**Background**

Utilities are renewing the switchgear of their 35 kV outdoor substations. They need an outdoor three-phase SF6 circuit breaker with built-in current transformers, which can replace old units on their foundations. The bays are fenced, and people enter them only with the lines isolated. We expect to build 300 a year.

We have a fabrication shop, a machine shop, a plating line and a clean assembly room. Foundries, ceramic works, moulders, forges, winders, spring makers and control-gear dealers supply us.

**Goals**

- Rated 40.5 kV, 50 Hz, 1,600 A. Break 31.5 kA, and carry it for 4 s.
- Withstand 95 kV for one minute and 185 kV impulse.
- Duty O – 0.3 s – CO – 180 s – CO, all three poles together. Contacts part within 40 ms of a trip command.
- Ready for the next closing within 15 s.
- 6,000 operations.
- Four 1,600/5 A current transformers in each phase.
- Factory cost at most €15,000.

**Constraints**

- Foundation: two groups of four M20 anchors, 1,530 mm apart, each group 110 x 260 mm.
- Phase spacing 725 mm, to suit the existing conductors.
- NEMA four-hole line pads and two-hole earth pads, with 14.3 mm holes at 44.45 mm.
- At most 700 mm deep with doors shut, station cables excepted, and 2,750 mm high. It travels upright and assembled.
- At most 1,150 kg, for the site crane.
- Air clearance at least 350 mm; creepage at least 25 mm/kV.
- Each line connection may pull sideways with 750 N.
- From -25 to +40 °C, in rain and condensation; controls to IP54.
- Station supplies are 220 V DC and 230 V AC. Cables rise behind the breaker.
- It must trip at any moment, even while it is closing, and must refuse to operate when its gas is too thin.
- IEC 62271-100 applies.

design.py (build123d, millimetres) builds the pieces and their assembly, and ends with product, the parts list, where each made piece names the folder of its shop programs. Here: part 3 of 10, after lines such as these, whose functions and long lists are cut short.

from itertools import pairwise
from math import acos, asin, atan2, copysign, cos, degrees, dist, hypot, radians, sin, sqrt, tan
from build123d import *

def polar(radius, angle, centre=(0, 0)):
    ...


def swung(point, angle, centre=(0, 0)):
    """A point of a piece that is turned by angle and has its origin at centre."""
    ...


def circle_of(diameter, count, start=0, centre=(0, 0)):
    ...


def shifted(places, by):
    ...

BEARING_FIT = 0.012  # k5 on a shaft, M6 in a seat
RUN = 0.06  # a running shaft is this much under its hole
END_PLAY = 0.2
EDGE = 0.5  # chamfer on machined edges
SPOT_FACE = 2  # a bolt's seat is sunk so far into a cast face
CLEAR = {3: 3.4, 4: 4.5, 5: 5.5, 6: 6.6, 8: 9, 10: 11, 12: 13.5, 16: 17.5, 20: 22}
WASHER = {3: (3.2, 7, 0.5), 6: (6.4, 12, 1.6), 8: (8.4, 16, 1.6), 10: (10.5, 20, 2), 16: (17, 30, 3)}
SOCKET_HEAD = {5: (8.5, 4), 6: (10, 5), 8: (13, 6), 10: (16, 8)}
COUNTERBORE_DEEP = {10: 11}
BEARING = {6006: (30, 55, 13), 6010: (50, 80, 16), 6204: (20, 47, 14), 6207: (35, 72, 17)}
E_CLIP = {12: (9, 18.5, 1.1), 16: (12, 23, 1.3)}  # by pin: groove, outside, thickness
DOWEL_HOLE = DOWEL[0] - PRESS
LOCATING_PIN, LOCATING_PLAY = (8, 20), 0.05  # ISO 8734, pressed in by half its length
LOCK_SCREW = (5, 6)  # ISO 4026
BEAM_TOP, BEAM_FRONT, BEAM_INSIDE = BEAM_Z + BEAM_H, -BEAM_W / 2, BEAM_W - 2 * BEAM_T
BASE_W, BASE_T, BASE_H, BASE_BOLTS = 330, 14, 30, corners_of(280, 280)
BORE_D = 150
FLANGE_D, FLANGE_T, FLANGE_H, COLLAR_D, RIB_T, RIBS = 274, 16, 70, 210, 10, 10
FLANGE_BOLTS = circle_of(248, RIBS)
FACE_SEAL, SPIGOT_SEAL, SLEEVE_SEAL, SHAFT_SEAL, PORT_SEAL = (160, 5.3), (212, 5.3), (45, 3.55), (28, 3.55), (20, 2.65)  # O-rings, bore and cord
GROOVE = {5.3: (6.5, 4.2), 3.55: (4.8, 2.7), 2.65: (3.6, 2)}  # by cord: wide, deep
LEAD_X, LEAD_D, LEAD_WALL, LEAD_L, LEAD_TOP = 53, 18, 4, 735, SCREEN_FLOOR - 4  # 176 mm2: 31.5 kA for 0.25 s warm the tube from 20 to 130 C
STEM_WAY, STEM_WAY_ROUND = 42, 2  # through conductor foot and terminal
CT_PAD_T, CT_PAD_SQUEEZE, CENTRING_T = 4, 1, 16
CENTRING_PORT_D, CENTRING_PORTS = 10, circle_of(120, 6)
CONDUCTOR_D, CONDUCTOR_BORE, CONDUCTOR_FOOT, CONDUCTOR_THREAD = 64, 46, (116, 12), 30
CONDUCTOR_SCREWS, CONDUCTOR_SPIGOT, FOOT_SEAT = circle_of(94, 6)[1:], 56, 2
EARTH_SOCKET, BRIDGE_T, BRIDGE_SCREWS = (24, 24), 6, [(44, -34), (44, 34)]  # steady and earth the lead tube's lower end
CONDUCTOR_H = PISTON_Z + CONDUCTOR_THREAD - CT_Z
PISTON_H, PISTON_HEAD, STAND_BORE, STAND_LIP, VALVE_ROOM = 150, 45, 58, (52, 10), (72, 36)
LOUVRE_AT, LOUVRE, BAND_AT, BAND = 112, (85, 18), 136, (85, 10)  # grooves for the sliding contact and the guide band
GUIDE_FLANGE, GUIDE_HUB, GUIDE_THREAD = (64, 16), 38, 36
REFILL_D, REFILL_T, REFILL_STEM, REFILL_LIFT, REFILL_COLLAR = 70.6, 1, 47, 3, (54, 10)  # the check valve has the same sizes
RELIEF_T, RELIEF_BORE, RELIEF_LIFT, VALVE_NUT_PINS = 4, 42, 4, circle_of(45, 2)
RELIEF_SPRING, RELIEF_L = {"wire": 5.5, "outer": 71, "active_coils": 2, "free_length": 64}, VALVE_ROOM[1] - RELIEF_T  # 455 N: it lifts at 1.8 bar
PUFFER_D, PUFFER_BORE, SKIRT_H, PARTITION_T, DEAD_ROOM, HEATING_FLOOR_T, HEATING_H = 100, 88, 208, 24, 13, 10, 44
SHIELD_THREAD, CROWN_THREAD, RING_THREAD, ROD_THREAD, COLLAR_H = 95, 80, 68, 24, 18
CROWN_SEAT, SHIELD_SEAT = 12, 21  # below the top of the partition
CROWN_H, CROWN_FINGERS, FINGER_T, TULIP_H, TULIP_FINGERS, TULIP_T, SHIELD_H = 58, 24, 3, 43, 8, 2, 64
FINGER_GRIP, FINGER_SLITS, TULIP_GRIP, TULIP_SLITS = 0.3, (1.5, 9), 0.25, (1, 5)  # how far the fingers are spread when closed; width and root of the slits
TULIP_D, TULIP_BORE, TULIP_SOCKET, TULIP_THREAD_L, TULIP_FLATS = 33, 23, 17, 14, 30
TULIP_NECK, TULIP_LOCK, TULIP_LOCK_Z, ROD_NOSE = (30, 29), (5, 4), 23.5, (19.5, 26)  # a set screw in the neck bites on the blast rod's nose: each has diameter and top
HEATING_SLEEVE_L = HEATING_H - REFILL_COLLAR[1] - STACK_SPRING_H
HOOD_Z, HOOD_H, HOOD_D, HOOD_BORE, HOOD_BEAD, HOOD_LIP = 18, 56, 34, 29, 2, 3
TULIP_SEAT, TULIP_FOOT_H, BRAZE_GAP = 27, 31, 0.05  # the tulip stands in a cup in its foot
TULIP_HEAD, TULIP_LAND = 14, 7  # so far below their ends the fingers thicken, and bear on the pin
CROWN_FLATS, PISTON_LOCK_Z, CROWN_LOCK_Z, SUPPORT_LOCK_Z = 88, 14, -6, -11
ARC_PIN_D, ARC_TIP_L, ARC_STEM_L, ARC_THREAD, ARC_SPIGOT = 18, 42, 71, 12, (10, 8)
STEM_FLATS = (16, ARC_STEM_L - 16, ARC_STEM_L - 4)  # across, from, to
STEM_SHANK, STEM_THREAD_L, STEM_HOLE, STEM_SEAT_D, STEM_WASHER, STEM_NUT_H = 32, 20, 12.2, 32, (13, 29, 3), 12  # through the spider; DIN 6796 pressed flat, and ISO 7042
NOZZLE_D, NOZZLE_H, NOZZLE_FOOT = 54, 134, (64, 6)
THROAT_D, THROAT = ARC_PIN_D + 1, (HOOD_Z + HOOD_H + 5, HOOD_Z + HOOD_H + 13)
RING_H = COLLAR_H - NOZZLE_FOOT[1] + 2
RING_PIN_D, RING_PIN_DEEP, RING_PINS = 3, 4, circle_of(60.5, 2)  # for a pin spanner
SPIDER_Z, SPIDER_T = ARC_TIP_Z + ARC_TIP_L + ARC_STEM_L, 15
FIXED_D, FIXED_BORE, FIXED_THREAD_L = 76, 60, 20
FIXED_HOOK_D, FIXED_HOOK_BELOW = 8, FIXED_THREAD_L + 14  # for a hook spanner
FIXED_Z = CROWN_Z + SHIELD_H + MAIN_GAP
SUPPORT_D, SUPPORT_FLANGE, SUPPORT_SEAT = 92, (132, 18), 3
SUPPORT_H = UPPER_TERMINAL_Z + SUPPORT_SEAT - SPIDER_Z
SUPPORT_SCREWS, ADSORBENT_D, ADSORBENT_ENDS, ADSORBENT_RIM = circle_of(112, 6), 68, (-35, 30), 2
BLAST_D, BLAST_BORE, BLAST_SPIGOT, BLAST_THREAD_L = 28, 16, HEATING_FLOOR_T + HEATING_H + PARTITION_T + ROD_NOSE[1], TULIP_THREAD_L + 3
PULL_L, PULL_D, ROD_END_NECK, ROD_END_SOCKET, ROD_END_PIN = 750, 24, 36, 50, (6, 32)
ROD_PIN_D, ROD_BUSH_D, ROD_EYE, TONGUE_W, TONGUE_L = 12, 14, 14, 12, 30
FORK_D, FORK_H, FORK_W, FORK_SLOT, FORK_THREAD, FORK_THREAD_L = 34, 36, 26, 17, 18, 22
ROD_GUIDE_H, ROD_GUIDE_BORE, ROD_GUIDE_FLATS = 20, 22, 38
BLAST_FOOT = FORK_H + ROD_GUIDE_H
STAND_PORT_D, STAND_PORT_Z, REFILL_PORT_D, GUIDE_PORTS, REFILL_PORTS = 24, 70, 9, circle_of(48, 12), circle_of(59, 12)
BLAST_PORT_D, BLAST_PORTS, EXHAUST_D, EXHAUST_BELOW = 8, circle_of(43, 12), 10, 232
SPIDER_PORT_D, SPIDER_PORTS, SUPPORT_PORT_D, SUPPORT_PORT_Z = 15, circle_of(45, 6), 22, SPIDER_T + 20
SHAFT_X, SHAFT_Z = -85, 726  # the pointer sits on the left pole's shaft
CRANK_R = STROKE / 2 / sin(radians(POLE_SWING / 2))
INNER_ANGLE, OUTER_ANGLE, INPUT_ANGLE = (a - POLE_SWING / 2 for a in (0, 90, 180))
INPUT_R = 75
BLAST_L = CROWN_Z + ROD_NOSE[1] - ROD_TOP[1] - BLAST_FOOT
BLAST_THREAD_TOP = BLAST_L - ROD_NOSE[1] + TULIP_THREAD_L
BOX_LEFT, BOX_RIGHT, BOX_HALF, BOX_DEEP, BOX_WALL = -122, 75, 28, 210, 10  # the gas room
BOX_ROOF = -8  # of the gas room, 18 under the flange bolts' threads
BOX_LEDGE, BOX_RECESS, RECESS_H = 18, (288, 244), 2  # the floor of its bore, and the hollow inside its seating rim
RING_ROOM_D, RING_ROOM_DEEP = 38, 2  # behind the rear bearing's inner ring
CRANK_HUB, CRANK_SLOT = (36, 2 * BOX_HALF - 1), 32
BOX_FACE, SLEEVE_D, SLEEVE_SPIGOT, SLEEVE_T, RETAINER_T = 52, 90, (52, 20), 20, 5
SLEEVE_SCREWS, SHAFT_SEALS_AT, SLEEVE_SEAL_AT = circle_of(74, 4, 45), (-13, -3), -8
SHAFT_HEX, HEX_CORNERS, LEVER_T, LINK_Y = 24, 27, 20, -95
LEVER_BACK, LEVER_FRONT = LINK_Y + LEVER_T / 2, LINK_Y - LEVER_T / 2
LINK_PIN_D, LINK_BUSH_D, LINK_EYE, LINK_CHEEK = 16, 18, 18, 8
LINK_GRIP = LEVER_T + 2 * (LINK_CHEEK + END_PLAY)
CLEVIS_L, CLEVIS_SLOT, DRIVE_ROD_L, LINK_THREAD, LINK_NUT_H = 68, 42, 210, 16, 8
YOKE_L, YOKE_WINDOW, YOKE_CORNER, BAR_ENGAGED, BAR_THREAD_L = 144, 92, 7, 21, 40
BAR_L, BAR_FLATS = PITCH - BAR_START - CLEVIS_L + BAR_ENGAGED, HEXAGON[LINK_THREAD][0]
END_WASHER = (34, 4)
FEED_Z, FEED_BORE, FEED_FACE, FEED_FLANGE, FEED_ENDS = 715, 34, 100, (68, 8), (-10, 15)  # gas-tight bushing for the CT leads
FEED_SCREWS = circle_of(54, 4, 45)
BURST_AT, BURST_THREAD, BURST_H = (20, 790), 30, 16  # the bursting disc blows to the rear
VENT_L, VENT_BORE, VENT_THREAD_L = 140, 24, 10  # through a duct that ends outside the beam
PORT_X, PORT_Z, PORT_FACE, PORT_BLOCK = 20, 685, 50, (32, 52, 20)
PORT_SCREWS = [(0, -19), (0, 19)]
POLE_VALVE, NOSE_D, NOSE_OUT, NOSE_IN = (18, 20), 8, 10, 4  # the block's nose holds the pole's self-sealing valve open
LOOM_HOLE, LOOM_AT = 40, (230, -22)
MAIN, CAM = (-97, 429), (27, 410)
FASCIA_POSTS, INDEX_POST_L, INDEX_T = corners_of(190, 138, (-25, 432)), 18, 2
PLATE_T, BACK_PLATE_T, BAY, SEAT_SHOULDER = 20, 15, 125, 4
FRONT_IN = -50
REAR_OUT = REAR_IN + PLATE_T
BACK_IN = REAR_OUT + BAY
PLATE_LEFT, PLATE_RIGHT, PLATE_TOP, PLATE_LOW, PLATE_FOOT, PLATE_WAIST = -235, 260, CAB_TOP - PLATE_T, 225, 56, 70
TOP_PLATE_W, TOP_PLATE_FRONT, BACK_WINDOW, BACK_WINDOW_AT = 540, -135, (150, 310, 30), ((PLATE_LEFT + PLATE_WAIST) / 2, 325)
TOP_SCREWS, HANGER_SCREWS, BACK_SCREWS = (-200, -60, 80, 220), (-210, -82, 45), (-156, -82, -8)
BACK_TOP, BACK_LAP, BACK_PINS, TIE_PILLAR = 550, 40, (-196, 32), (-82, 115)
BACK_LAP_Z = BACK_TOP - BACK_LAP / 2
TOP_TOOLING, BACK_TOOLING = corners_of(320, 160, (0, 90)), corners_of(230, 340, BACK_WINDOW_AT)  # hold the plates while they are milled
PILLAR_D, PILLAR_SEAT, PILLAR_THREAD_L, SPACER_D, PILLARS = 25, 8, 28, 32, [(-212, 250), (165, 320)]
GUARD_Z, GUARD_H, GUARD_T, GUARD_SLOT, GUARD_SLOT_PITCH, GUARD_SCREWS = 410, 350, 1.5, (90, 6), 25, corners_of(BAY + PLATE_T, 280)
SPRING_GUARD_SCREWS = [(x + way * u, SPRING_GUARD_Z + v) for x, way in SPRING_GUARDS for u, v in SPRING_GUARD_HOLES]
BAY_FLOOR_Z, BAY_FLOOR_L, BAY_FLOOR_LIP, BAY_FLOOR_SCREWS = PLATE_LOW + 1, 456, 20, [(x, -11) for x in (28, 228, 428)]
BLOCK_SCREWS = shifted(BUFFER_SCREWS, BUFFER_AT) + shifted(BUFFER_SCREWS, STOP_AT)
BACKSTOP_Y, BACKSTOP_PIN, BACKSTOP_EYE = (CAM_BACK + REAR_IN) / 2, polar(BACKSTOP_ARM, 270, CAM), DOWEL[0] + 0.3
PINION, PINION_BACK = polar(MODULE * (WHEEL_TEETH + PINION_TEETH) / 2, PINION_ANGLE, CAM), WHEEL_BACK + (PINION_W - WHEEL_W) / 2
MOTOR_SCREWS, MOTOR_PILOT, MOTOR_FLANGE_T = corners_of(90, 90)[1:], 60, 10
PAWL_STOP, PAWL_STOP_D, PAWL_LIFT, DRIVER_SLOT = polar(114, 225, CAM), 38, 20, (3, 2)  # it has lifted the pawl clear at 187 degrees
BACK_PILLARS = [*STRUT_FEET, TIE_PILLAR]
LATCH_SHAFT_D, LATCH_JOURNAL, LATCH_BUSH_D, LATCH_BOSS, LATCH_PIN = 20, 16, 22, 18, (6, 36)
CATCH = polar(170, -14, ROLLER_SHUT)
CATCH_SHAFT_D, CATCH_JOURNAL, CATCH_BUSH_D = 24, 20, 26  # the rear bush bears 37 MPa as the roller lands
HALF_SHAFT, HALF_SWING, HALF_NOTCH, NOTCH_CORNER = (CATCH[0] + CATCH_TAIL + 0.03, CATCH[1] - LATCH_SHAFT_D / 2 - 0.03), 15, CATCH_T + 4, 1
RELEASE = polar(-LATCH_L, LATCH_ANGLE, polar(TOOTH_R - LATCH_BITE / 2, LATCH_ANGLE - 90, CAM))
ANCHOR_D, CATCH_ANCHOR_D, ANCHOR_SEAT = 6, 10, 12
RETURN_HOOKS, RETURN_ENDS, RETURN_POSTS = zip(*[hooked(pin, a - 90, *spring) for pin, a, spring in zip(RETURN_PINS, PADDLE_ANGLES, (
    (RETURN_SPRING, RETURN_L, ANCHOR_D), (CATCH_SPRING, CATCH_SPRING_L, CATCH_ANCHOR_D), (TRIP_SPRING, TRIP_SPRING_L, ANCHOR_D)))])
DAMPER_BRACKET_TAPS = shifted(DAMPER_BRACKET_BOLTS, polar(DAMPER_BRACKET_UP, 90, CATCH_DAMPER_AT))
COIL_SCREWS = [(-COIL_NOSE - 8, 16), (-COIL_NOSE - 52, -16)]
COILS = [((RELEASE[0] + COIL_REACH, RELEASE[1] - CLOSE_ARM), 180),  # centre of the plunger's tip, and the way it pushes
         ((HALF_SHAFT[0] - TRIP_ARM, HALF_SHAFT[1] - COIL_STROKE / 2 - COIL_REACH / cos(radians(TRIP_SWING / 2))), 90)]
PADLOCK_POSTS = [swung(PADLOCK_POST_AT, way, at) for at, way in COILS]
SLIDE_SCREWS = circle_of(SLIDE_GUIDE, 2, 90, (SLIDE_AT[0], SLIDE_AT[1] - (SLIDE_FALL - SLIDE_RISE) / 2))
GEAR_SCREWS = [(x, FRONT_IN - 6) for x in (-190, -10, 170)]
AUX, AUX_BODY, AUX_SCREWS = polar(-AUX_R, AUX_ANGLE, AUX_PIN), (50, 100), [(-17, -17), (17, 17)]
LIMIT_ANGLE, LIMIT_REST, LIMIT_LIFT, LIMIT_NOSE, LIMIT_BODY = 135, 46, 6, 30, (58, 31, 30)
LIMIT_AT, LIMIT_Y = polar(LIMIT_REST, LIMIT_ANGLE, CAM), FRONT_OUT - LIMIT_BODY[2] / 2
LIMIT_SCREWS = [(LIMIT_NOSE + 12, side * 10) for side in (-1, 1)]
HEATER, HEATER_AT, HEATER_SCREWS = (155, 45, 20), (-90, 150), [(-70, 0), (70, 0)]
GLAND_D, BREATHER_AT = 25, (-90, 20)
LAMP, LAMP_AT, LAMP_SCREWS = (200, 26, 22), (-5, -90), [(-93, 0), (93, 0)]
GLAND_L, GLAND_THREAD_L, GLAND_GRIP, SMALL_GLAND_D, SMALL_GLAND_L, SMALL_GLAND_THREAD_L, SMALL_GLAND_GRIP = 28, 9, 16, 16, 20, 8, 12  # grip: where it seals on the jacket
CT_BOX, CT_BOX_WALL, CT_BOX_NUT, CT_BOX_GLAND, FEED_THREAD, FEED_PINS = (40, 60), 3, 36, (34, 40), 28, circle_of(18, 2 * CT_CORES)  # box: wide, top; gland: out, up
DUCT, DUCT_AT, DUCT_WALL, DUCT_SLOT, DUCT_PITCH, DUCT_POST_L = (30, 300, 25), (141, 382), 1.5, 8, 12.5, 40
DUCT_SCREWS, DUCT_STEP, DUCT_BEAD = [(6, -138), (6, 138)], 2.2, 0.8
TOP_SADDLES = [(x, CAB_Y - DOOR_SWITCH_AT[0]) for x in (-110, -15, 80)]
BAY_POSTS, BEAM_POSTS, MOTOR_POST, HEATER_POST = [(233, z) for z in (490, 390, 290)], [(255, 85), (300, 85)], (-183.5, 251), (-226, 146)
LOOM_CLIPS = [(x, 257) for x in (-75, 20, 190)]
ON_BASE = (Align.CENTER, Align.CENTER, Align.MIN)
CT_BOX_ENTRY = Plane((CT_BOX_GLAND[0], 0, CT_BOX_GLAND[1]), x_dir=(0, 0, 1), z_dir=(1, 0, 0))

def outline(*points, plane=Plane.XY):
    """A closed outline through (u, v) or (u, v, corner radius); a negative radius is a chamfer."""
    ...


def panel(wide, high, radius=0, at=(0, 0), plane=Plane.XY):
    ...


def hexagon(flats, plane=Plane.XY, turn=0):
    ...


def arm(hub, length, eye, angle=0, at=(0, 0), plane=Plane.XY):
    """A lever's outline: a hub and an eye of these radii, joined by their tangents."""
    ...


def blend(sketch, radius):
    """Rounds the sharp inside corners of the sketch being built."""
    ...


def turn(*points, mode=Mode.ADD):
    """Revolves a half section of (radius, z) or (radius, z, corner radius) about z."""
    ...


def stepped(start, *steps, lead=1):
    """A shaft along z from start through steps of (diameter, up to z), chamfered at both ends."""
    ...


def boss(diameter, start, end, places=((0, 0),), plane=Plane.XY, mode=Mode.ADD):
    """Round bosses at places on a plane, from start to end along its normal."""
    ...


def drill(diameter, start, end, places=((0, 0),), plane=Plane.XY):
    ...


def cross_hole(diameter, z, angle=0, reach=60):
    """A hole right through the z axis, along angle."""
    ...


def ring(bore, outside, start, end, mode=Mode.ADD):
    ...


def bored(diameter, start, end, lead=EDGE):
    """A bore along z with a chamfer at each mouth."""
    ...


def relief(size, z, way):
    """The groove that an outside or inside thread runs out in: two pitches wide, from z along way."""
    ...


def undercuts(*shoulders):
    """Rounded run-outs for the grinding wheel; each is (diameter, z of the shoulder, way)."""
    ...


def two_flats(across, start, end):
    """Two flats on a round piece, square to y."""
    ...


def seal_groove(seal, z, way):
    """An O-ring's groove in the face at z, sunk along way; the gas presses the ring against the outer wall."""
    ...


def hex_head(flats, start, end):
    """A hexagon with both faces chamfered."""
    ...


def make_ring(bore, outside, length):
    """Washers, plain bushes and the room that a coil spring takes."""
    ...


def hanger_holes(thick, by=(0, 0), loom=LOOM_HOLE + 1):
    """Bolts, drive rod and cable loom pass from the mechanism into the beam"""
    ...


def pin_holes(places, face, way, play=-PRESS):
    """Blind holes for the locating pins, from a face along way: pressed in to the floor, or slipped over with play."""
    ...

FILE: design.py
def make_centring_disc():
    """Steadies the conductor and insulates it from the housing, so that all current passes through the cores."""
    with BuildPart() as disc:
        ring(CONDUCTOR_D + 0.1, BORE_D - 0.1, 0, CENTRING_T)
        drill(CENTRING_PORT_D, 0, CENTRING_T, CENTRING_PORTS)
    return disc.part


def make_conductor():
    """The primary of the current transformers; z = 0 is the top of the lower terminal."""
    with BuildPart() as conductor:
        stepped(3, (CONDUCTOR_SPIGOT - 0.2, CONDUCTOR_FOOT[1]), (CONDUCTOR_D, CONDUCTOR_H), lead=1.5)
        bored(CONDUCTOR_BORE, 3, CONDUCTOR_H, 1)
    return conductor.part


def stem_notch():
    return arm(STEM_WAY / 2, 20, STEM_WAY / 2, at=(LEAD_X, 0))


def make_conductor_foot():
    """Sits in the lower terminal's recess; the notch passes the stem of the CT block."""
    foot, top = CONDUCTOR_FOOT
    with BuildPart() as flange:
        stepped(-FOOT_SEAT, (foot - 0.1, top), lead=EDGE)
        drill(CONDUCTOR_SPIGOT, -FOOT_SEAT, top)
        extrude(stem_notch(), top, both=True, mode=Mode.SUBTRACT)
        drill(CLEAR[8], -FOOT_SEAT, top, CONDUCTOR_SCREWS)
    return flange.part


def make_earth_bridge():
    """Spans the crank box under the lead tube."""
    (x, y), eye = BRIDGE_SCREWS[1], EARTH_SOCKET[0] / 2 + 7
    with BuildPart() as bridge:
        extrude(outline((x - 10, -y - 10, 9), (x + 7, -y - 10, 9), (LEAD_X + eye + 1, 0, 20), (x + 7, y + 10, 9), (x - 10, y + 10, 9)), BRIDGE_T)
        drill(EARTH_SOCKET[0], 0, BRIDGE_T, [(LEAD_X, 0)])
        drill(CLEAR[6], 0, BRIDGE_T, BRIDGE_SCREWS)
    return bridge.part


def make_earth_socket():
    """Louvred contact socket with a funnel; z = 0 is the underside of its collar."""
    (d, long), bore = EARTH_SOCKET, LEAD_D / 2
    with BuildPart() as socket:
        turn((bore, 6 - long), (d / 2, 6 - long, -EDGE), (d / 2, 0), (d / 2 + 3, 0), (d / 2 + 3, 6), (d / 2 + 1, 6), (bore, 0))
        two_flats(d + 4, 0, 6)
    return socket.part


def make_bursting_disc():
    """Screw-in holder with a foil, which is open to the gas behind and to the duct in front."""
    with BuildPart() as holder:
        hex_head(41, 0, BURST_H)
        stepped(-16, (BURST_THREAD, 1))
        drill(20, -16, 2)
        drill(22, 2.5, BURST_H)
        drill(BURST_THREAD, BURST_H - VENT_THREAD_L, BURST_H)
    return holder.part


def make_feed_through():
    """The leads are drawn out through its port and crimped to its pins; it is then bolted on without turning."""
    with BuildPart() as bushing:
        stepped(FEED_ENDS[0], (FEED_BORE - 0.2, 0), FEED_FLANGE, (FEED_THREAD, FEED_ENDS[1]))
        drill(CLEAR[6], 0, FEED_FLANGE[1], FEED_SCREWS)
    return bushing.part


def make_secondary_box():
    """Covers the bushing's outer clamps. A swivel nut holds it with its gland to the rear; nut and lid aren't parted off"""
    (wide, top), out, t, foot = CT_BOX, CT_BOX_GLAND[0], CT_BOX_WALL, FEED_ENDS[1]
    with BuildPart() as box:
        extrude(panel(out + wide / 2, wide, 3, ((out - wide / 2) / 2, 0), Plane.XY.offset(foot)), top - foot)
        extrude(hexagon(CT_BOX_NUT, Plane.XY.offset(FEED_FLANGE[1])), foot - FEED_FLANGE[1])
        extrude(panel(top - foot - 2 * t, wide - 2 * t, at=((top + foot) / 2 - CT_BOX_GLAND[1], 0), plane=CT_BOX_ENTRY.offset(-GLAND_THREAD_L)),
                GLAND_THREAD_L + t - out - wide / 2, mode=Mode.SUBTRACT)
        drill(FEED_THREAD, 0, foot + t)
        drill(GLAND_D, -GLAND_THREAD_L, 0, plane=CT_BOX_ENTRY)
    return box.part


# ======== Interrupter
def lock_hole(z):
    """For the set screw that locks a current-carrying thread."""
    drill(LOCK_SCREW[0], -PUFFER_D / 2, 0, [(0, z)], Plane.YZ)


def make_piston():
    """The fixed piston on its vented stand, which screws down onto the end of the conductor; its head houses the valves."""
    head, room, seat, bore, lip = PUFFER_BORE / 2 - 0.5, VALVE_ROOM[0] / 2, GUIDE_FLANGE[0] / 2, STAND_BORE / 2, STAND_LIP[0] / 2
    ledge, foot = PISTON_H - VALVE_ROOM[1], CONDUCTOR_THREAD + STAND_LIP[1]
    floor = ledge - GUIDE_FLANGE[1]
    with BuildPart() as piston:
        turn((CONDUCTOR_D / 2, 0, -EDGE), (40, 0, 1), (40, PISTON_H - PISTON_HEAD - 4), (head, PISTON_H - PISTON_HEAD), (head, PISTON_H, 1), (room, PISTON_H, -EDGE),
             (room, ledge), (seat, ledge), (seat, floor), (bore, floor), (bore, foot), (lip, foot), (lip, CONDUCTOR_THREAD), (CONDUCTOR_D / 2, CONDUCTOR_THREAD))
        relief(CONDUCTOR_D, CONDUCTOR_THREAD, -1)
        relief(GUIDE_FLANGE[0], floor, 1)
        for z, (groove, wide) in ((LOUVRE_AT, LOUVRE), (BAND_AT, BAND)):
            ring(groove, PUFFER_BORE, z, z + wide, Mode.SUBTRACT)
        for angle in (0, 90):
            cross_hole(STAND_PORT_D, STAND_PORT_Z, angle)
        lock_hole(PISTON_LOCK_Z)
    return piston.part


def make_guide_bush():
    """Guides the blast rod. A pin spanner in its ports screws it into the piston, whose top is z = 0."""
    flange, top = GUIDE_FLANGE[0], REFILL_COLLAR[1]
    under = -VALVE_ROOM[1] - GUIDE_FLANGE[1]
    with BuildPart() as bush:
        stepped(under, (flange, -VALVE_ROOM[1]), (GUIDE_HUB, 0), (GUIDE_THREAD, top))
        relief(GUIDE_THREAD, 0, 1)
        bored(BLAST_D, under, top)
        drill(REFILL_PORT_D, under, -VALVE_ROOM[1], GUIDE_PORTS)
    return bush.part


def make_relief_spring():
    return coil_spring(RELIEF_SPRING, RELIEF_L)


def make_relief_plate():
    """The refill valve's seat. Pressed down from the valve nut, it lets the gas off through its bore."""
    with BuildPart() as plate:
        ring(RELIEF_BORE, VALVE_ROOM[0] - 0.4, -RELIEF_T, 0)
        drill(REFILL_PORT_D, -RELIEF_T, 0, REFILL_PORTS)
    return plate.part


def make_refill_valve():
    return make_ring(REFILL_STEM + 0.4, REFILL_D, REFILL_T)


def valve_stem(bore):
    """Guides a ring valve, and stops it at its lift."""
    stem, (collar, top), stop = REFILL_STEM / 2, REFILL_COLLAR, REFILL_T + REFILL_LIFT
    turn((bore / 2, 0), (stem, 0, -1.2), (stem, stop), (collar / 2, stop), (collar / 2, top, -EDGE), (bore / 2, top))


def make_valve_nut():
    with BuildPart() as nut:
        valve_stem(GUIDE_THREAD)
        drill(RING_PIN_D, REFILL_COLLAR[1] - RING_PIN_DEEP, REFILL_COLLAR[1], VALVE_NUT_PINS)
    return nut.part


def make_heating_floor():
    """The check valve's seat, on the blast rod's shoulder; z = 0 is its top."""
    with BuildPart() as floor:
        stepped(-HEATING_FLOOR_T, (PUFFER_BORE - 0.1, 0), lead=EDGE)
        drill(ROD_THREAD + 0.1, -HEATING_FLOOR_T, 0)
        drill(REFILL_PORT_D, -HEATING_FLOOR_T, 0, REFILL_PORTS)
    return floor.part


def make_valve_guide():
    """Stands on the heating room's floor, and seats the stack's disc spring."""
    with BuildPart() as guide:
        valve_stem(ROD_THREAD + 0.1)
    return guide.part


def make_heating_sleeve():
    """Carries the disc spring's force to the partition, and so to the tulip's foot."""
    return make_ring(ROD_THREAD + 0.1, TULIP_D, HEATING_SLEEVE_L)


def make_guide_band():
    return make_ring(BAND[0], PUFFER_BORE - RUN, BAND[1])


def make_sliding_contact():
    """Louvred contact band, as it lies squeezed between piston and cylinder."""
    floor, crest, wide, strip = LOUVRE[0] / 2, PUFFER_BORE / 2 + 0.03, LOUVRE[1], 0.3
    under = [(floor, 0), (floor, 2), (crest - strip, 7), (crest - strip, wide - 7), (floor, wide - 2), (floor, wide)]
    with BuildPart() as band:
        turn(*under, *[(r + strip, z) for r, z in reversed(under)])
    return band.part


def make_puffer_cylinder():
    """z = 0 is the underside of its partition, which the tulip clamps on the blast rod; a seat under the ring's thread centres the nozzle."""
    r, bore, top, seat = PUFFER_D / 2, PUFFER_BORE / 2, PARTITION_T + COLLAR_H, PARTITION_T + NOZZLE_FOOT[1] - 1
    shield, crown, collar = PARTITION_T - SHIELD_SEAT, PARTITION_T - CROWN_SEAT, CROWN_THREAD / 2 - 2
    with BuildPart() as cylinder:
        turn((ROD_THREAD / 2 + 0.05, 0), (bore, 0, 2), (bore, 4 - SKIRT_H), (bore + 1.5, -SKIRT_H), (r, -SKIRT_H, 3), (r, shield), (SHIELD_THREAD / 2, shield),
             (SHIELD_THREAD / 2, crown, -1), (CROWN_THREAD / 2, crown), (CROWN_THREAD / 2, PARTITION_T, -1), (collar, PARTITION_T), (collar, top, 1),
             (RING_THREAD / 2, top, -EDGE), (RING_THREAD / 2, seat), (NOZZLE_FOOT[0] / 2, seat), (NOZZLE_FOOT[0] / 2, PARTITION_T), (ROD_THREAD / 2 + 0.05, PARTITION_T))
        for size, z in ((SHIELD_THREAD, shield), (CROWN_THREAD, crown), (RING_THREAD, seat)):
            relief(size, z, 1)
        drill(BLAST_PORT_D, 0, PARTITION_T, BLAST_PORTS)
    return cylinder.part


def slit(count, width, start, end):
    """Saw cuts across the axis that leave count fingers."""
    with Locations(*[Pos(0, 0, start) * Rot(0, 0, 360 * (k + 0.5) / count) for k in range(count // 2)]):
        Box(PUFFER_D, width, end - start, align=ON_BASE, mode=Mode.SUBTRACT)


def make_finger_crown():
    """Self-sprung main fingers, whose beads grip the fixed contact with 33 N each. It is tightened by its flats, against a pin spanner in the cylinder's ports."""
    bore, bead = CROWN_THREAD / 2 + 0.5, FIXED_D / 2 - FINGER_GRIP
    back = bore + FINGER_T
    with BuildPart() as crown:
        turn((CROWN_THREAD / 2, -CROWN_SEAT, -EDGE), (bore + 5.5, -CROWN_SEAT), (bore + 5.5, -1), (back, FINGER_SLITS[1] - 1), (back, CROWN_H, 2), (bead + 2, CROWN_H),
             (bead, CROWN_H - 6, 3), (bead, CROWN_H - 11, 3), (bore, CROWN_H - 16), (bore, 1), (CROWN_THREAD / 2, 0))
        slit(CROWN_FINGERS, *FINGER_SLITS, CROWN_H)
        two_flats(CROWN_FLATS, -CROWN_SEAT, FINGER_SLITS[1] - 1)
        lock_hole(CROWN_LOCK_Z)
    return crown.part


def make_corona_shield():
    r, bore, mouth = PUFFER_D / 2 + 1, SHIELD_THREAD / 2 + 0.5, FIXED_D / 2 + 2
    with BuildPart() as shield:
        turn((SHIELD_THREAD / 2, -SHIELD_SEAT, -EDGE), (r, -SHIELD_SEAT, 1), (r, SHIELD_H, 7), (mouth, SHIELD_H, 1.5), (mouth, SHIELD_H - 4, 1.5), (bore, SHIELD_H - 4, 4),
             (bore, 1 - CROWN_SEAT), (SHIELD_THREAD / 2, -CROWN_SEAT))
    return shield.part


def make_tulip_foot():
    """Carries the tulip, and is the nut that holds the puffer cylinder. The hood snaps in under the neck, and keeps the set screw in."""
    cup, groove, nose = TULIP_BORE / 2 + TULIP_T + BRAZE_GAP, HOOD_BORE / 2, ROD_NOSE[0] / 2 + 0.25
    neck, barb = TULIP_NECK[0] / 2, HOOD_Z + HOOD_BEAD
    with BuildPart() as foot:
        turn((ROD_THREAD / 2, 0, -EDGE), (TULIP_D / 2, 0), (TULIP_D / 2, HOOD_Z), (groove, HOOD_Z), (groove, barb), (neck, barb), (neck, TULIP_NECK[1]),
             (groove, TULIP_FOOT_H), (cup, TULIP_FOOT_H), (cup, TULIP_SEAT), (nose, TULIP_SEAT), (nose, TULIP_SOCKET), (ROD_THREAD / 2, TULIP_SOCKET))
        relief(ROD_THREAD, TULIP_SOCKET, -1)
        two_flats(TULIP_FLATS, 0, HOOD_Z)
        lock_hole(TULIP_LOCK_Z)
    return foot.part


def make_arcing_tulip():
    """Self-sprung arcing fingers, 35 N each at 250 MPa. They are slit from one sleeve of W-Cu 70/30, so no seam lies near the arc."""
    grip, bore, back = ARC_PIN_D / 2 - TULIP_GRIP, TULIP_BORE / 2, TULIP_BORE / 2 + TULIP_T
    with BuildPart() as tulip:
        turn((bore, 0), (back, 0), (back, TULIP_H, 1.5), (grip, TULIP_H, 3), (grip, TULIP_H - TULIP_LAND), (bore, TULIP_H - TULIP_HEAD))
        slit(TULIP_FINGERS, *TULIP_SLITS, TULIP_H)
    return tulip.part


def make_arcing_hood():
    """The inner nozzle. It shuts the tulip's slits off from the blast, so that gas reaches the hollow rod only through the arc."""
    bore, seat, seat_top, roof = HOOD_BORE / 2, TULIP_NECK[0] / 2, TULIP_FOOT_H - HOOD_Z, HOOD_H - HOOD_LIP
    with BuildPart() as hood:
        turn((bore, 0, -EDGE), (HOOD_D / 2, 0, -EDGE), (HOOD_D / 2, HOOD_H, 4), (THROAT_D / 2, HOOD_H, 1), (THROAT_D / 2, roof), (bore, roof, 1),
             (bore, seat_top), (seat, seat_top), (seat, HOOD_BEAD), (bore, HOOD_BEAD))
    return hood.part


def make_nozzle():
    r, foot, thick = NOZZLE_D / 2, NOZZLE_FOOT[0] / 2 - 0.1, NOZZLE_FOOT[1]
    with BuildPart() as nozzle:
        turn((26, 0), (foot, 0, -EDGE), (foot, thick), (r, thick), (r, NOZZLE_H, 3), (20, NOZZLE_H), (THROAT_D / 2, THROAT[1], 6), (THROAT_D / 2, THROAT[0], 2),
             (21, THROAT[0] - 2, 6), (21, 12))
    return nozzle.part


def make_nozzle_ring():
    with BuildPart() as nut:
        stepped(0, (RING_THREAD, RING_H))
        bored(NOZZLE_D + 0.4, 0, RING_H)
        drill(RING_PIN_D, RING_H - RING_PIN_DEEP, RING_H, RING_PINS)
    return nut.part


def make_blast_rod():
    """The ground tube that carries the moving contacts; hot gas leaves it by the cross hole."""
    with BuildPart() as rod:
        stepped(0, (BLAST_D - RUN, BLAST_L - BLAST_SPIGOT), (ROD_THREAD, BLAST_THREAD_TOP))
        stepped(0, (ROD_NOSE[0], BLAST_L), lead=EDGE)
        drill(BLAST_BORE, 0, BLAST_L)
        drill(FORK_THREAD, 0, FORK_THREAD_L + 3)
        cross_hole(EXHAUST_D, BLAST_L - EXHAUST_BELOW)
    return rod.part


def make_rod_fork():
    """Screws into the blast rod, with locking compound, and holds the rod guide; z = 0 is the pull rod's pin."""
    with BuildPart() as fork:
        stepped(-ROD_EYE, (FORK_D, FORK_H), (ROD_GUIDE_BORE - RUN, BLAST_FOOT), (FORK_THREAD, BLAST_FOOT + FORK_THREAD_L))
        relief(FORK_THREAD, BLAST_FOOT, 1)
        extrude(panel(2 * FORK_D, TONGUE_W + 2 * END_PLAY), FORK_SLOT, both=True, mode=Mode.SUBTRACT)
        two_flats(FORK_W, -ROD_EYE, FORK_SLOT)
        cross_hole(ROD_PIN_D, 0, 90)
    return fork.part


def make_rod_guide():
    """Slides in the conductor and takes the pull rod's side thrust; the gas passes its four flats."""
    with BuildPart() as guide:
        stepped(0, (CONDUCTOR_BORE - 0.4, ROD_GUIDE_H))
        extrude(panel(ROD_GUIDE_FLATS, ROD_GUIDE_FLATS), ROD_GUIDE_H, mode=Mode.INTERSECT)
        bored(ROD_GUIDE_BORE, 0, ROD_GUIDE_H)
    return guide.part


def make_fixed_contact():
    r, bore, length = FIXED_D / 2, FIXED_BORE / 2, SPIDER_Z - FIXED_Z
    with BuildPart() as contact:
        turn((bore, 0, 2), (r - 2, 0, 3), (r, 8, 10), (r, length, -1.5), (bore, length))
        relief(FIXED_D, length - FIXED_THREAD_L, -1)
        cross_hole(FIXED_HOOK_D, length - FIXED_HOOK_BELOW)
    return contact.part


def support_hollow(stock=0):
    """The cast hollow over the spider."""
    turn((0, SPIDER_T), (35, SPIDER_T, 5), (38 + stock / 30, SUPPORT_H + stock), (0, SUPPORT_H + stock), mode=Mode.SUBTRACT)


def make_contact_support():
    """Vented tube under the upper terminal; z = 0 is the underside of the spider that carries both fixed contacts."""
    r, rim, under = SUPPORT_D / 2, (SUPPORT_FLANGE[0] - RUN) / 2, SUPPORT_H - SUPPORT_FLANGE[1]
    with BuildPart() as support:
        turn((0, 0), (FIXED_D / 2, 0), (FIXED_D / 2, -FIXED_THREAD_L, -EDGE), (r, -FIXED_THREAD_L, 5), (r, under, 3), (rim, under, 3), (rim, SUPPORT_H, -EDGE), (0, SUPPORT_H))
        support_hollow()
        relief(FIXED_D, 0, -1)
        drill(STEM_HOLE, 0, SPIDER_T)
        drill(STEM_SEAT_D, SPIDER_T - SPOT_FACE, SPIDER_T)
        drill(SPIDER_PORT_D, 0, SPIDER_T, SPIDER_PORTS)
        for angle in (0, 90):
            cross_hole(SUPPORT_PORT_D, SUPPORT_PORT_Z, angle)
        drill(8, under, SUPPORT_H, SUPPORT_SCREWS)
        lock_hole(SUPPORT_LOCK_Z)
    return support.part


def make_arcing_stem():
    """Its shoulder is drawn up against the spider by a lock nut on a conical washer."""
    with BuildPart() as stem:
        stepped(-ARC_SPIGOT[1], (ARC_SPIGOT[0] - 0.1, 0), (ARC_PIN_D, ARC_STEM_L), (ARC_THREAD, ARC_STEM_L + STEM_SHANK))
        two_flats(*STEM_FLATS)
    return stem.part


def make_arcing_tip():
    with BuildPart() as tip:
        turn((0, 0), (ARC_PIN_D / 2, 0, 7), (ARC_PIN_D / 2, ARC_TIP_L), (0, ARC_TIP_L))
        drill(ARC_SPIGOT[0], ARC_TIP_L - ARC_SPIGOT[1] - 0.1, ARC_TIP_L)
    return tip.part


def make_adsorbent():
    """Molecular sieve in a perforated can that hangs by its flange."""
    with BuildPart() as cartridge:
        stepped(ADSORBENT_ENDS[0], (ADSORBENT_D, 0), (130, ADSORBENT_RIM), (ADSORBENT_D, ADSORBENT_ENDS[1]))
        drill(CLEAR[8], 0, ADSORBENT_RIM, SUPPORT_SCREWS)
        drill(6, *ADSORBENT_ENDS, circle_of(40, 6))
    return cartridge.part


def make_pull_rod():
    length = PULL_L - 2 * ROD_END_NECK
    with BuildPart() as rod:
        stepped(0, (PULL_D, length))
        for z in (ROD_END_SOCKET / 2, length - ROD_END_SOCKET / 2):
            cross_hole(ROD_END_PIN[0], z, 90)
    return rod.part


def make_rod_end():
    """Bonded and pinned socket with a bushed tongue; z = 0 is its eye."""
    r, top = ROD_END_PIN[1] / 2, ROD_END_NECK + ROD_END_SOCKET
    with BuildPart() as end:
        turn((0, -ROD_EYE), (13, -ROD_EYE, 6), (13, TONGUE_L - 8), (r, TONGUE_L - 2), (r, top, 3), (PULL_D / 2 + 0.1, top), (PULL_D / 2 + 0.1, ROD_END_NECK), (0, ROD_END_NECK))
        two_flats(TONGUE_W, -ROD_EYE, TONGUE_L)
        cross_hole(ROD_BUSH_D, 0, 90)
        cross_hole(ROD_END_PIN[0], ROD_END_NECK + ROD_END_SOCKET / 2, 90)
    return end.part


def headed_pin(diameter, grip):
    """A pin with its head on z = 0 and an E-clip's groove beyond the grip."""
    groove, _, clip = E_CLIP[diameter]
    with BuildPart() as pin:
        stepped(-grip - 4, (diameter - RUN, 0), (diameter + 5, 3), lead=0.5)
        ring(groove, diameter, -grip - END_PLAY - clip - 0.05, -grip - END_PLAY, Mode.SUBTRACT)
    return pin.part


def make_rod_pin():
    return headed_pin(ROD_PIN_D, FORK_W)


# ======== Crank boxes and linkage
def in_box(*places):
    return shifted(places, (0, -BEAM_TOP))


def crank_room(stock=0):
    """The gas room as its core leaves it: a slot for the crank under a round mouth."""
    with BuildPart() as room:
        extrude(panel(BOX_RIGHT - BOX_LEFT, 2 * BOX_HALF, 10, ((BOX_LEFT + BOX_RIGHT) / 2, 0), Plane.XY.offset(BOX_ROOF)), -BOX_DEEP - BOX_ROOF)
        fillet(room.edges().filter_by(Plane.XY), 4)
        extrude(panel(BORE_D - 16, 2 * BOX_HALF, 10), BASE_H, both=True)
        turn((0, BOX_LEDGE + stock), (BORE_D / 2 - stock, BOX_LEDGE + stock, stock), (BORE_D / 2 - stock, BASE_H + stock), (0, BASE_H + stock))
    return room.part


def crank_box_body(stock=0):
    """The outside of the casting; stock lies on the seating rim, the top and the bosses."""
    wide, deep = BOX_RIGHT - BOX_LEFT + 2 * BOX_WALL + 8, 2 * (BOX_HALF + BOX_WALL) + 8
    with BuildPart() as body:
        extrude(panel(wide, deep, 22, ((BOX_LEFT + BOX_RIGHT) / 2, 0), Plane.XY.offset(RECESS_H)), -BOX_DEEP - BOX_WALL - RECESS_H, taper=1)
        fillet(body.edges().group_by(Axis.Z)[0], 12)
        for d, face, at, plane in ((SLEEVE_D, BOX_FACE + stock, (SHAFT_X, SHAFT_Z), Plane.XZ), (68, -BOX_FACE - 2, (SHAFT_X, SHAFT_Z), Plane.XZ),
                                   (50, -PORT_FACE - stock, BURST_AT, Plane.XZ), (FEED_FLANGE[0], FEED_FACE + stock, (0, FEED_Z), Plane.YZ)):
            boss(d, 0, face, in_box(at), plane)
            fillet(body.edges(Select.NEW), 3)
        extrude(panel(38, 58, 8, *in_box((PORT_X, PORT_Z)), Plane.XZ), -PORT_FACE - stock)
        fillet(body.edges(Select.NEW), 3)
        with BuildPart():
            extrude(panel(BASE_W, BASE_W, 14), BASE_T + SPOT_FACE, taper=2)
            if stock:
                extrude(panel(BASE_W, BASE_W, 14), -stock, taper=2)
            with BuildPart(mode=Mode.SUBTRACT) as recess:
                extrude(panel(*BOX_RECESS, 4, plane=Plane.XY.offset(RECESS_H)), -10)
                fillet(recess.edges().group_by(Axis.Z)[-1], 3)
            turn((0, BASE_T), (FLANGE_D / 2 + 6, BASE_T), (FLANGE_D / 2 + 6, BASE_T + SPOT_FACE), (FLANGE_D / 2 + 1, BASE_T + SPOT_FACE, 4),
                 (FLANGE_D / 2 - stock / 14, BASE_H + stock), (0, BASE_H + stock))
        fillet(body.faces().filter_by(Plane.XY).filter_by_position(Axis.Z, RECESS_H - 0.1, RECESS_H + 0.1)[0].inner_wires().edges(), 4)
    return body.part

def make_crank_box():
    """The pole's square base and the gas-tight box under it; z = 0 lies on the beam."""
    shaft, port, (_, seat, wide) = in_box((SHAFT_X, SHAFT_Z)), in_box((PORT_X, PORT_Z)), BEARING[6204]
    with BuildPart() as box:
        add(crank_box_body())
        add(crank_room(), mode=Mode.SUBTRACT)
        seal_groove(FACE_SEAL, BASE_H, -1)
        drill(10, BASE_H - 20, BASE_H, FLANGE_BOLTS)
        drill(6, BOX_LEDGE - 13, BOX_LEDGE, BRIDGE_SCREWS)
        drill(WASHER[16][1] + 2, BASE_T, BASE_H, BASE_BOLTS)
        drill(CLEAR[16], 0, BASE_T, BASE_BOLTS)
        with Locations(Plane.XZ.offset(BOX_FACE).location * Pos(*shaft[0])):
            CounterSinkHole(SLEEVE_SPIGOT[0] / 2, SLEEVE_SPIGOT[0] / 2 + 1.5, BOX_FACE, 60)  # leads the sleeve's O-ring in
        drill(seat - BEARING_FIT, -BOX_HALF - wide, 0, shaft, Plane.XZ)
        drill(RING_ROOM_D, -BOX_HALF - wide - RING_ROOM_DEEP, 0, shaft, Plane.XZ)
        drill(6, BOX_FACE - 12, BOX_FACE, shifted(SLEEVE_SCREWS, *shaft), Plane.XZ)
        drill(POLE_VALVE[0], -PORT_FACE, 0, port, Plane.XZ)
        drill(6, -PORT_FACE, 12 - PORT_FACE, shifted(PORT_SCREWS, *port), Plane.XZ)
        drill(BURST_THREAD, -PORT_FACE, 0, in_box(BURST_AT), Plane.XZ)
        drill(FEED_BORE, 0, FEED_FACE, in_box((0, FEED_Z)), Plane.YZ)
        drill(6, FEED_FACE - 12, FEED_FACE, shifted(FEED_SCREWS, *in_box((0, FEED_Z))), Plane.YZ)
    return box.part


def make_seal_sleeve():
    """Holds two shaft seals and the front bearing; z = 0 lies on the crank box."""
    (spigot, deep), (bore, seat, wide), (groove, sunk) = SLEEVE_SPIGOT, BEARING[6006], GROOVE[SHAFT_SEAL[1]]
    r, floor = bore / 2 + 0.1, SLEEVE_T - wide
    with BuildPart() as sleeve:
        turn((r, -deep, -EDGE), ((spigot - RUN) / 2, -deep, -1), ((spigot - RUN) / 2, 0), (SLEEVE_D / 2, 0, -EDGE), (SLEEVE_D / 2, SLEEVE_T, -1),
             (seat / 2, SLEEVE_T, -EDGE), (seat / 2, floor), (22, floor), (22, floor - 4), (r, floor - 4, -EDGE))
        for z in SHAFT_SEALS_AT:
            ring(bore, bore + 2 * sunk, z - groove / 2, z + groove / 2, Mode.SUBTRACT)
        ring(spigot - 2 * sunk, spigot, SLEEVE_SEAL_AT - groove / 2, SLEEVE_SEAL_AT + groove / 2, Mode.SUBTRACT)
        drill(CLEAR[6], 0, SLEEVE_T, SLEEVE_SCREWS)
    return sleeve.part


def make_bearing_retainer():
    with BuildPart() as retainer:
        ring(46, SLEEVE_D, 0, RETAINER_T)
        drill(CLEAR[6], 0, RETAINER_T, SLEEVE_SCREWS)
    return retainer.part


def make_pole_shaft():
    """z = 0 is the pole's middle plane, +z the front; both cranks sit on hexagons, and a cone leads the seals onto their journal."""
    r, seat, end = BEARING[6006][0] / 2, BOX_FACE + SLEEVE_T - BEARING[6006][2], -LEVER_FRONT - END_PLAY
    with BuildPart() as shaft:
        stepped(-BOX_HALF - BEARING[6204][2], (BEARING[6204][0] + BEARING_FIT, 0))
        turn((0, CRANK_HUB[1] / 2), (r - 1, CRANK_HUB[1] / 2), (r, CRANK_HUB[1] / 2 + 3), (r, seat - 3), (r + 3, seat - 3), (r + 3, seat),
             (r + BEARING_FIT / 2, seat), (r + BEARING_FIT / 2, -LEVER_BACK, -EDGE), (0, -LEVER_BACK))
        extrude(hexagon(SHAFT_HEX - RUN, Plane.XY.offset(-BOX_HALF)), BOX_HALF + end)
        for start, stop in ((-BOX_HALF, CRANK_HUB[1] / 2), (-LEVER_BACK, end)):
            ring(HEX_CORNERS, 2 * SHAFT_HEX, start, stop, Mode.SUBTRACT)
        undercuts((BEARING[6204][0], -BOX_HALF, -1), (2 * r, seat, 1))
        drill(8, end - 19, end)
    return shaft.part


def make_inner_crank():
    """Forked for the pull rod; z = 0 is its middle plane."""
    hub = CRANK_HUB[1] / 2
    with BuildPart() as crank:
        extrude(arm(23, CRANK_R, ROD_EYE), FORK_W / 2, both=True)
        boss(CRANK_HUB[0], -hub, hub)
        extrude(panel(2 * CRANK_SLOT, 60, at=(CRANK_R, 0)), TONGUE_W / 2 + END_PLAY, both=True, mode=Mode.SUBTRACT)
        extrude(hexagon(SHAFT_HEX), hub, both=True, mode=Mode.SUBTRACT)
        drill(ROD_PIN_D, -hub, hub, [(CRANK_R, 0)])
    return crank.part


def outer_crank(*arms):
    with BuildPart() as crank:
        with BuildSketch() as sketch:
            for length, angle in arms:
                add(arm(28, length, LINK_EYE, angle - INNER_ANGLE))
            blend(sketch, 15)
        extrude(amount=LEVER_T)
        drill(LINK_BUSH_D, 0, LEVER_T, [polar(length, angle - INNER_ANGLE) for length, angle in arms])
        extrude(hexagon(SHAFT_HEX), LEVER_T, mode=Mode.SUBTRACT)
    return crank.part


def make_outer_crank():
    return outer_crank((CRANK_R, OUTER_ANGLE))


def make_bell_crank():
    """The middle pole's outer crank, with the arm that the drive rod pulls."""
    return outer_crank((CRANK_R, OUTER_ANGLE), (INPUT_R, INPUT_ANGLE))


def make_end_washer():
    return make_ring(CLEAR[8], *END_WASHER)


def make_coupling_bar():
    """Hexagon bar, which a spanner turns from the hand hole. The thread at z = 0 is left-hand."""
    end, points = LINK_THREAD / 2, BAR_FLATS / sqrt(3) + 0.05
    half = [(0, 0), (end, 0, -1.5), (end, BAR_THREAD_L), (points, BAR_THREAD_L, -2.5)]
    with BuildPart() as bar:
        extrude(hexagon(BAR_FLATS), BAR_L)
        turn(*half, *[(r, BAR_L - z, *edge) for r, z, *edge in reversed(half)], mode=Mode.INTERSECT)
        relief(LINK_THREAD, BAR_THREAD_L, -1)
        relief(LINK_THREAD, BAR_L - BAR_THREAD_L, 1)
    return bar.part


def make_coupling_yoke():
    """Joins both coupling bars to the middle crank; its pin lies on z. Both threads are left-hand."""
    with BuildPart() as yoke:
        Box(YOKE_L, 2 * LINK_EYE, LINK_GRIP)
        chamfer(yoke.edges().filter_by(Axis.Z), 3)
        extrude(panel(YOKE_WINDOW, LEVER_T + 2 * END_PLAY, YOKE_CORNER, plane=Plane.XZ), LINK_EYE, both=True, mode=Mode.SUBTRACT)
        drill(LINK_PIN_D, -LINK_GRIP, LINK_GRIP)
        drill(LINK_THREAD, -YOKE_L / 2, YOKE_L / 2, plane=Plane.YZ)
    return yoke.part


def make_link_pin():
    return headed_pin(LINK_PIN_D, LINK_GRIP)


def make_clevis():
    """Its pin lies on z; the drive rod or coupling bar leaves along +x."""
    with BuildPart() as clevis:
        extrude(outline((-LINK_EYE, -LINK_EYE, 16), (CLEVIS_L, -LINK_EYE), (CLEVIS_L, LINK_EYE), (-LINK_EYE, LINK_EYE, 16)), LINK_GRIP / 2, both=True)
        Box(2 * CLEVIS_SLOT, 2 * LINK_EYE, LEVER_T + 2 * END_PLAY, mode=Mode.SUBTRACT)
        drill(LINK_PIN_D, -LINK_GRIP, LINK_GRIP)
        drill(LINK_THREAD, CLEVIS_SLOT, CLEVIS_L, plane=Plane.YZ)
    return clevis.part


# ======== Spring mechanism: frame
# The upright plates are drawn in the product's x and z, with their rear face on z = 0.
def edge_taps(size, places, thick):
    drill(size, -PLATE_TOP, 26 - PLATE_TOP, [(x, thick / 2) for x in places], Plane.XZ)


def guard_taps():
    for edge, way in ((PLATE_LEFT, 1), (PLATE_RIGHT, -1)):
        drill(5, edge, edge + 12 * way, [(GUARD_Z + z, PLATE_T / 2) for _, z in GUARD_SCREWS[:2]], Plane.YZ)


def counterbored(size, places, face, way, thick):
    drill(CLEAR[size], 0, thick, places)
    drill(SOCKET_HEAD[size][0] + 2, face, face + way * COUNTERBORE_DEEP[size], places)


def make_top_plate():
    near, far = TOP_PLATE_FRONT, BACK_IN + BACK_PLATE_T + 5
    with BuildPart() as plate:
        extrude(panel(TOP_PLATE_W, far - near, 8, (0, (near + far) / 2)), PLATE_T)
        hanger_holes(PLATE_T, loom=LOOM_HOLE)
        counterbored(10, [(x, y - PLATE_T / 2) for y in (FRONT_IN, REAR_OUT) for x in TOP_SCREWS], PLATE_T, -1, PLATE_T)
        counterbored(10, [(x, BACK_IN - PLATE_T / 2) for x in HANGER_SCREWS], PLATE_T, -1, PLATE_T)
        drill(CLEAR[6], 0, PLATE_T, TOP_TOOLING)
        drill(4, 0, 8, TOP_SADDLES + shifted(LAMP_SCREWS, LAMP_AT))
    return plate.part


def bearing_seat(number, at, face, way):
    _, outside, wide = BEARING[number]
    with Locations(Plane((*at, face), z_dir=(0, 0, -way))):
        CounterSinkHole((outside - BEARING_FIT) / 2, outside / 2 + 1, wide, 90)
    drill(outside - 2 * SEAT_SHOULDER, 0, PLATE_T, [at])


def make_front_plate():
    with BuildPart() as plate:
        extrude(outline((PLATE_LEFT, PLATE_LOW, 15), (PLATE_RIGHT, PLATE_LOW, 15), (PLATE_RIGHT, PLATE_TOP), (PLATE_LEFT, PLATE_TOP)), PLATE_T)
        bearing_seat(6207, MAIN, 0, 1)
        bearing_seat(6010, CAM, 0, 1)
        drill(LATCH_BUSH_D, 0, PLATE_T, [RELEASE, HALF_SHAFT])
        drill(CATCH_BUSH_D, 0, PLATE_T, [CATCH])
        drill(MOTOR_PILOT, 0, PLATE_T, [PINION])
        drill(8, 0, PLATE_T, shifted(MOTOR_SCREWS, PINION) + PADLOCK_POSTS)
        drill(PILLAR_D, 0, PILLAR_SEAT, PILLARS)
        drill(CLEAR[12], 0, PLATE_T, PILLARS)
        counterbored(10, BLOCK_SCREWS, PLATE_T, -1, PLATE_T)
        drill(12, 0, PLATE_T, [PAWL_STOP])
        drill(ANCHOR_D, 0, PLATE_T, RETURN_POSTS[::2])
        drill(CATCH_ANCHOR_D, 0, PLATE_T, [RETURN_POSTS[1]])
        drill(5, 0, PLATE_T, FASCIA_POSTS + SLIDE_SCREWS + shifted(DUCT_SCREWS, DUCT_AT) + [swung(hole, way, at) for at, way in COILS for hole in COIL_SCREWS])
        drill(12, 0, PLATE_T, [AUX])
        drill(CLEAR[5], 0, PLATE_T, shifted(AUX_SCREWS, AUX))
        drill(4, 0, PLATE_T, [swung(hole, LIMIT_ANGLE, LIMIT_AT) for hole in LIMIT_SCREWS])
        drill(6, 0, PLATE_T, [*LOOM_CLIPS, *BAY_POSTS, MOTOR_POST])
        drill(5, -PLATE_LOW - 14, -PLATE_LOW, [(x, FRONT_IN - y) for x, y in GEAR_SCREWS], Plane.XZ)
        edge_taps(10, TOP_SCREWS, PLATE_T)
        guard_taps()
    return plate.part


def make_rear_plate():
    with BuildPart() as plate:
        extrude(outline((PLATE_LEFT, PLATE_FOOT, 15), (PLATE_WAIST, PLATE_FOOT, 15), (PLATE_RIGHT, PLATE_LOW, 15), (PLATE_RIGHT, PLATE_TOP), (PLATE_LEFT, PLATE_TOP)), PLATE_T)
        for at in (MAIN, CAM):
            bearing_seat(6207, at, PLATE_T, -1)
        drill(LATCH_BUSH_D, 0, PLATE_T, [RELEASE, HALF_SHAFT])
        drill(CATCH_BUSH_D, 0, PLATE_T, [CATCH])
        drill(PILLAR_D, PLATE_T - PILLAR_SEAT, PLATE_T, PILLARS)
        drill(CLEAR[12], 0, PLATE_T, PILLARS + BACK_PILLARS)
        drill(PILLAR_D, 0, PILLAR_SEAT, BACK_PILLARS)
        drill(DOWEL_HOLE, 0, PLATE_T, [BACKSTOP_PIN])
        drill(6, 0, PLATE_T, [*DAMPER_BRACKET_TAPS, HEATER_POST])
        drill(5, 0, PLATE_T, shifted(HEATER_SCREWS, HEATER_AT) + shifted(BAY_FLOOR_SCREWS, (PLATE_LEFT, BAY_FLOOR_Z)))
        counterbored(10, BLOCK_SCREWS, 0, 1, PLATE_T)
        edge_taps(10, TOP_SCREWS, PLATE_T)
        guard_taps()
    return plate.part


def make_back_hanger():
    """Stays under the top plate; its two pins take the springs' pull from the back plate."""
    low = BACK_TOP - BACK_LAP
    with BuildPart() as hanger:
        extrude(outline((PLATE_LEFT, low), (PLATE_WAIST, low), (PLATE_WAIST, PLATE_TOP), (PLATE_LEFT, PLATE_TOP)), PLATE_T)
        drill(10, 0, PLATE_T, [(x, BACK_LAP_Z) for x in BACK_SCREWS])
        pin_holes([(x, BACK_LAP_Z) for x in BACK_PINS], 0, 1)
        edge_taps(10, HANGER_SCREWS, PLATE_T)
    return hanger.part


def make_back_plate():
    """Carries the far ends of the two pillars that the springs stand on."""
    with BuildPart() as plate:
        extrude(outline((PLATE_LEFT, PLATE_FOOT, 15), (PLATE_WAIST, PLATE_FOOT, 15), (PLATE_WAIST, BACK_TOP, 15), (PLATE_LEFT, BACK_TOP, 15)), BACK_PLATE_T)
        extrude(panel(*BACK_WINDOW, BACK_WINDOW_AT), BACK_PLATE_T, mode=Mode.SUBTRACT)
        drill(PILLAR_D, BACK_PLATE_T - PILLAR_SEAT, BACK_PLATE_T, BACK_PILLARS)
        drill(CLEAR[12], 0, BACK_PLATE_T, [TIE_PILLAR])
        drill(CLEAR[10], 0, BACK_PLATE_T, [(x, BACK_LAP_Z) for x in BACK_SCREWS])
        drill(LOCATING_PIN[0] + LOCATING_PLAY, 0, BACK_PLATE_T, [(x, BACK_LAP_Z) for x in BACK_PINS])
        drill(CLEAR[6], 0, BACK_PLATE_T, BACK_TOOLING)
        drill(5, 0, BACK_PLATE_T, SPRING_GUARD_SCREWS)
    return plate.part
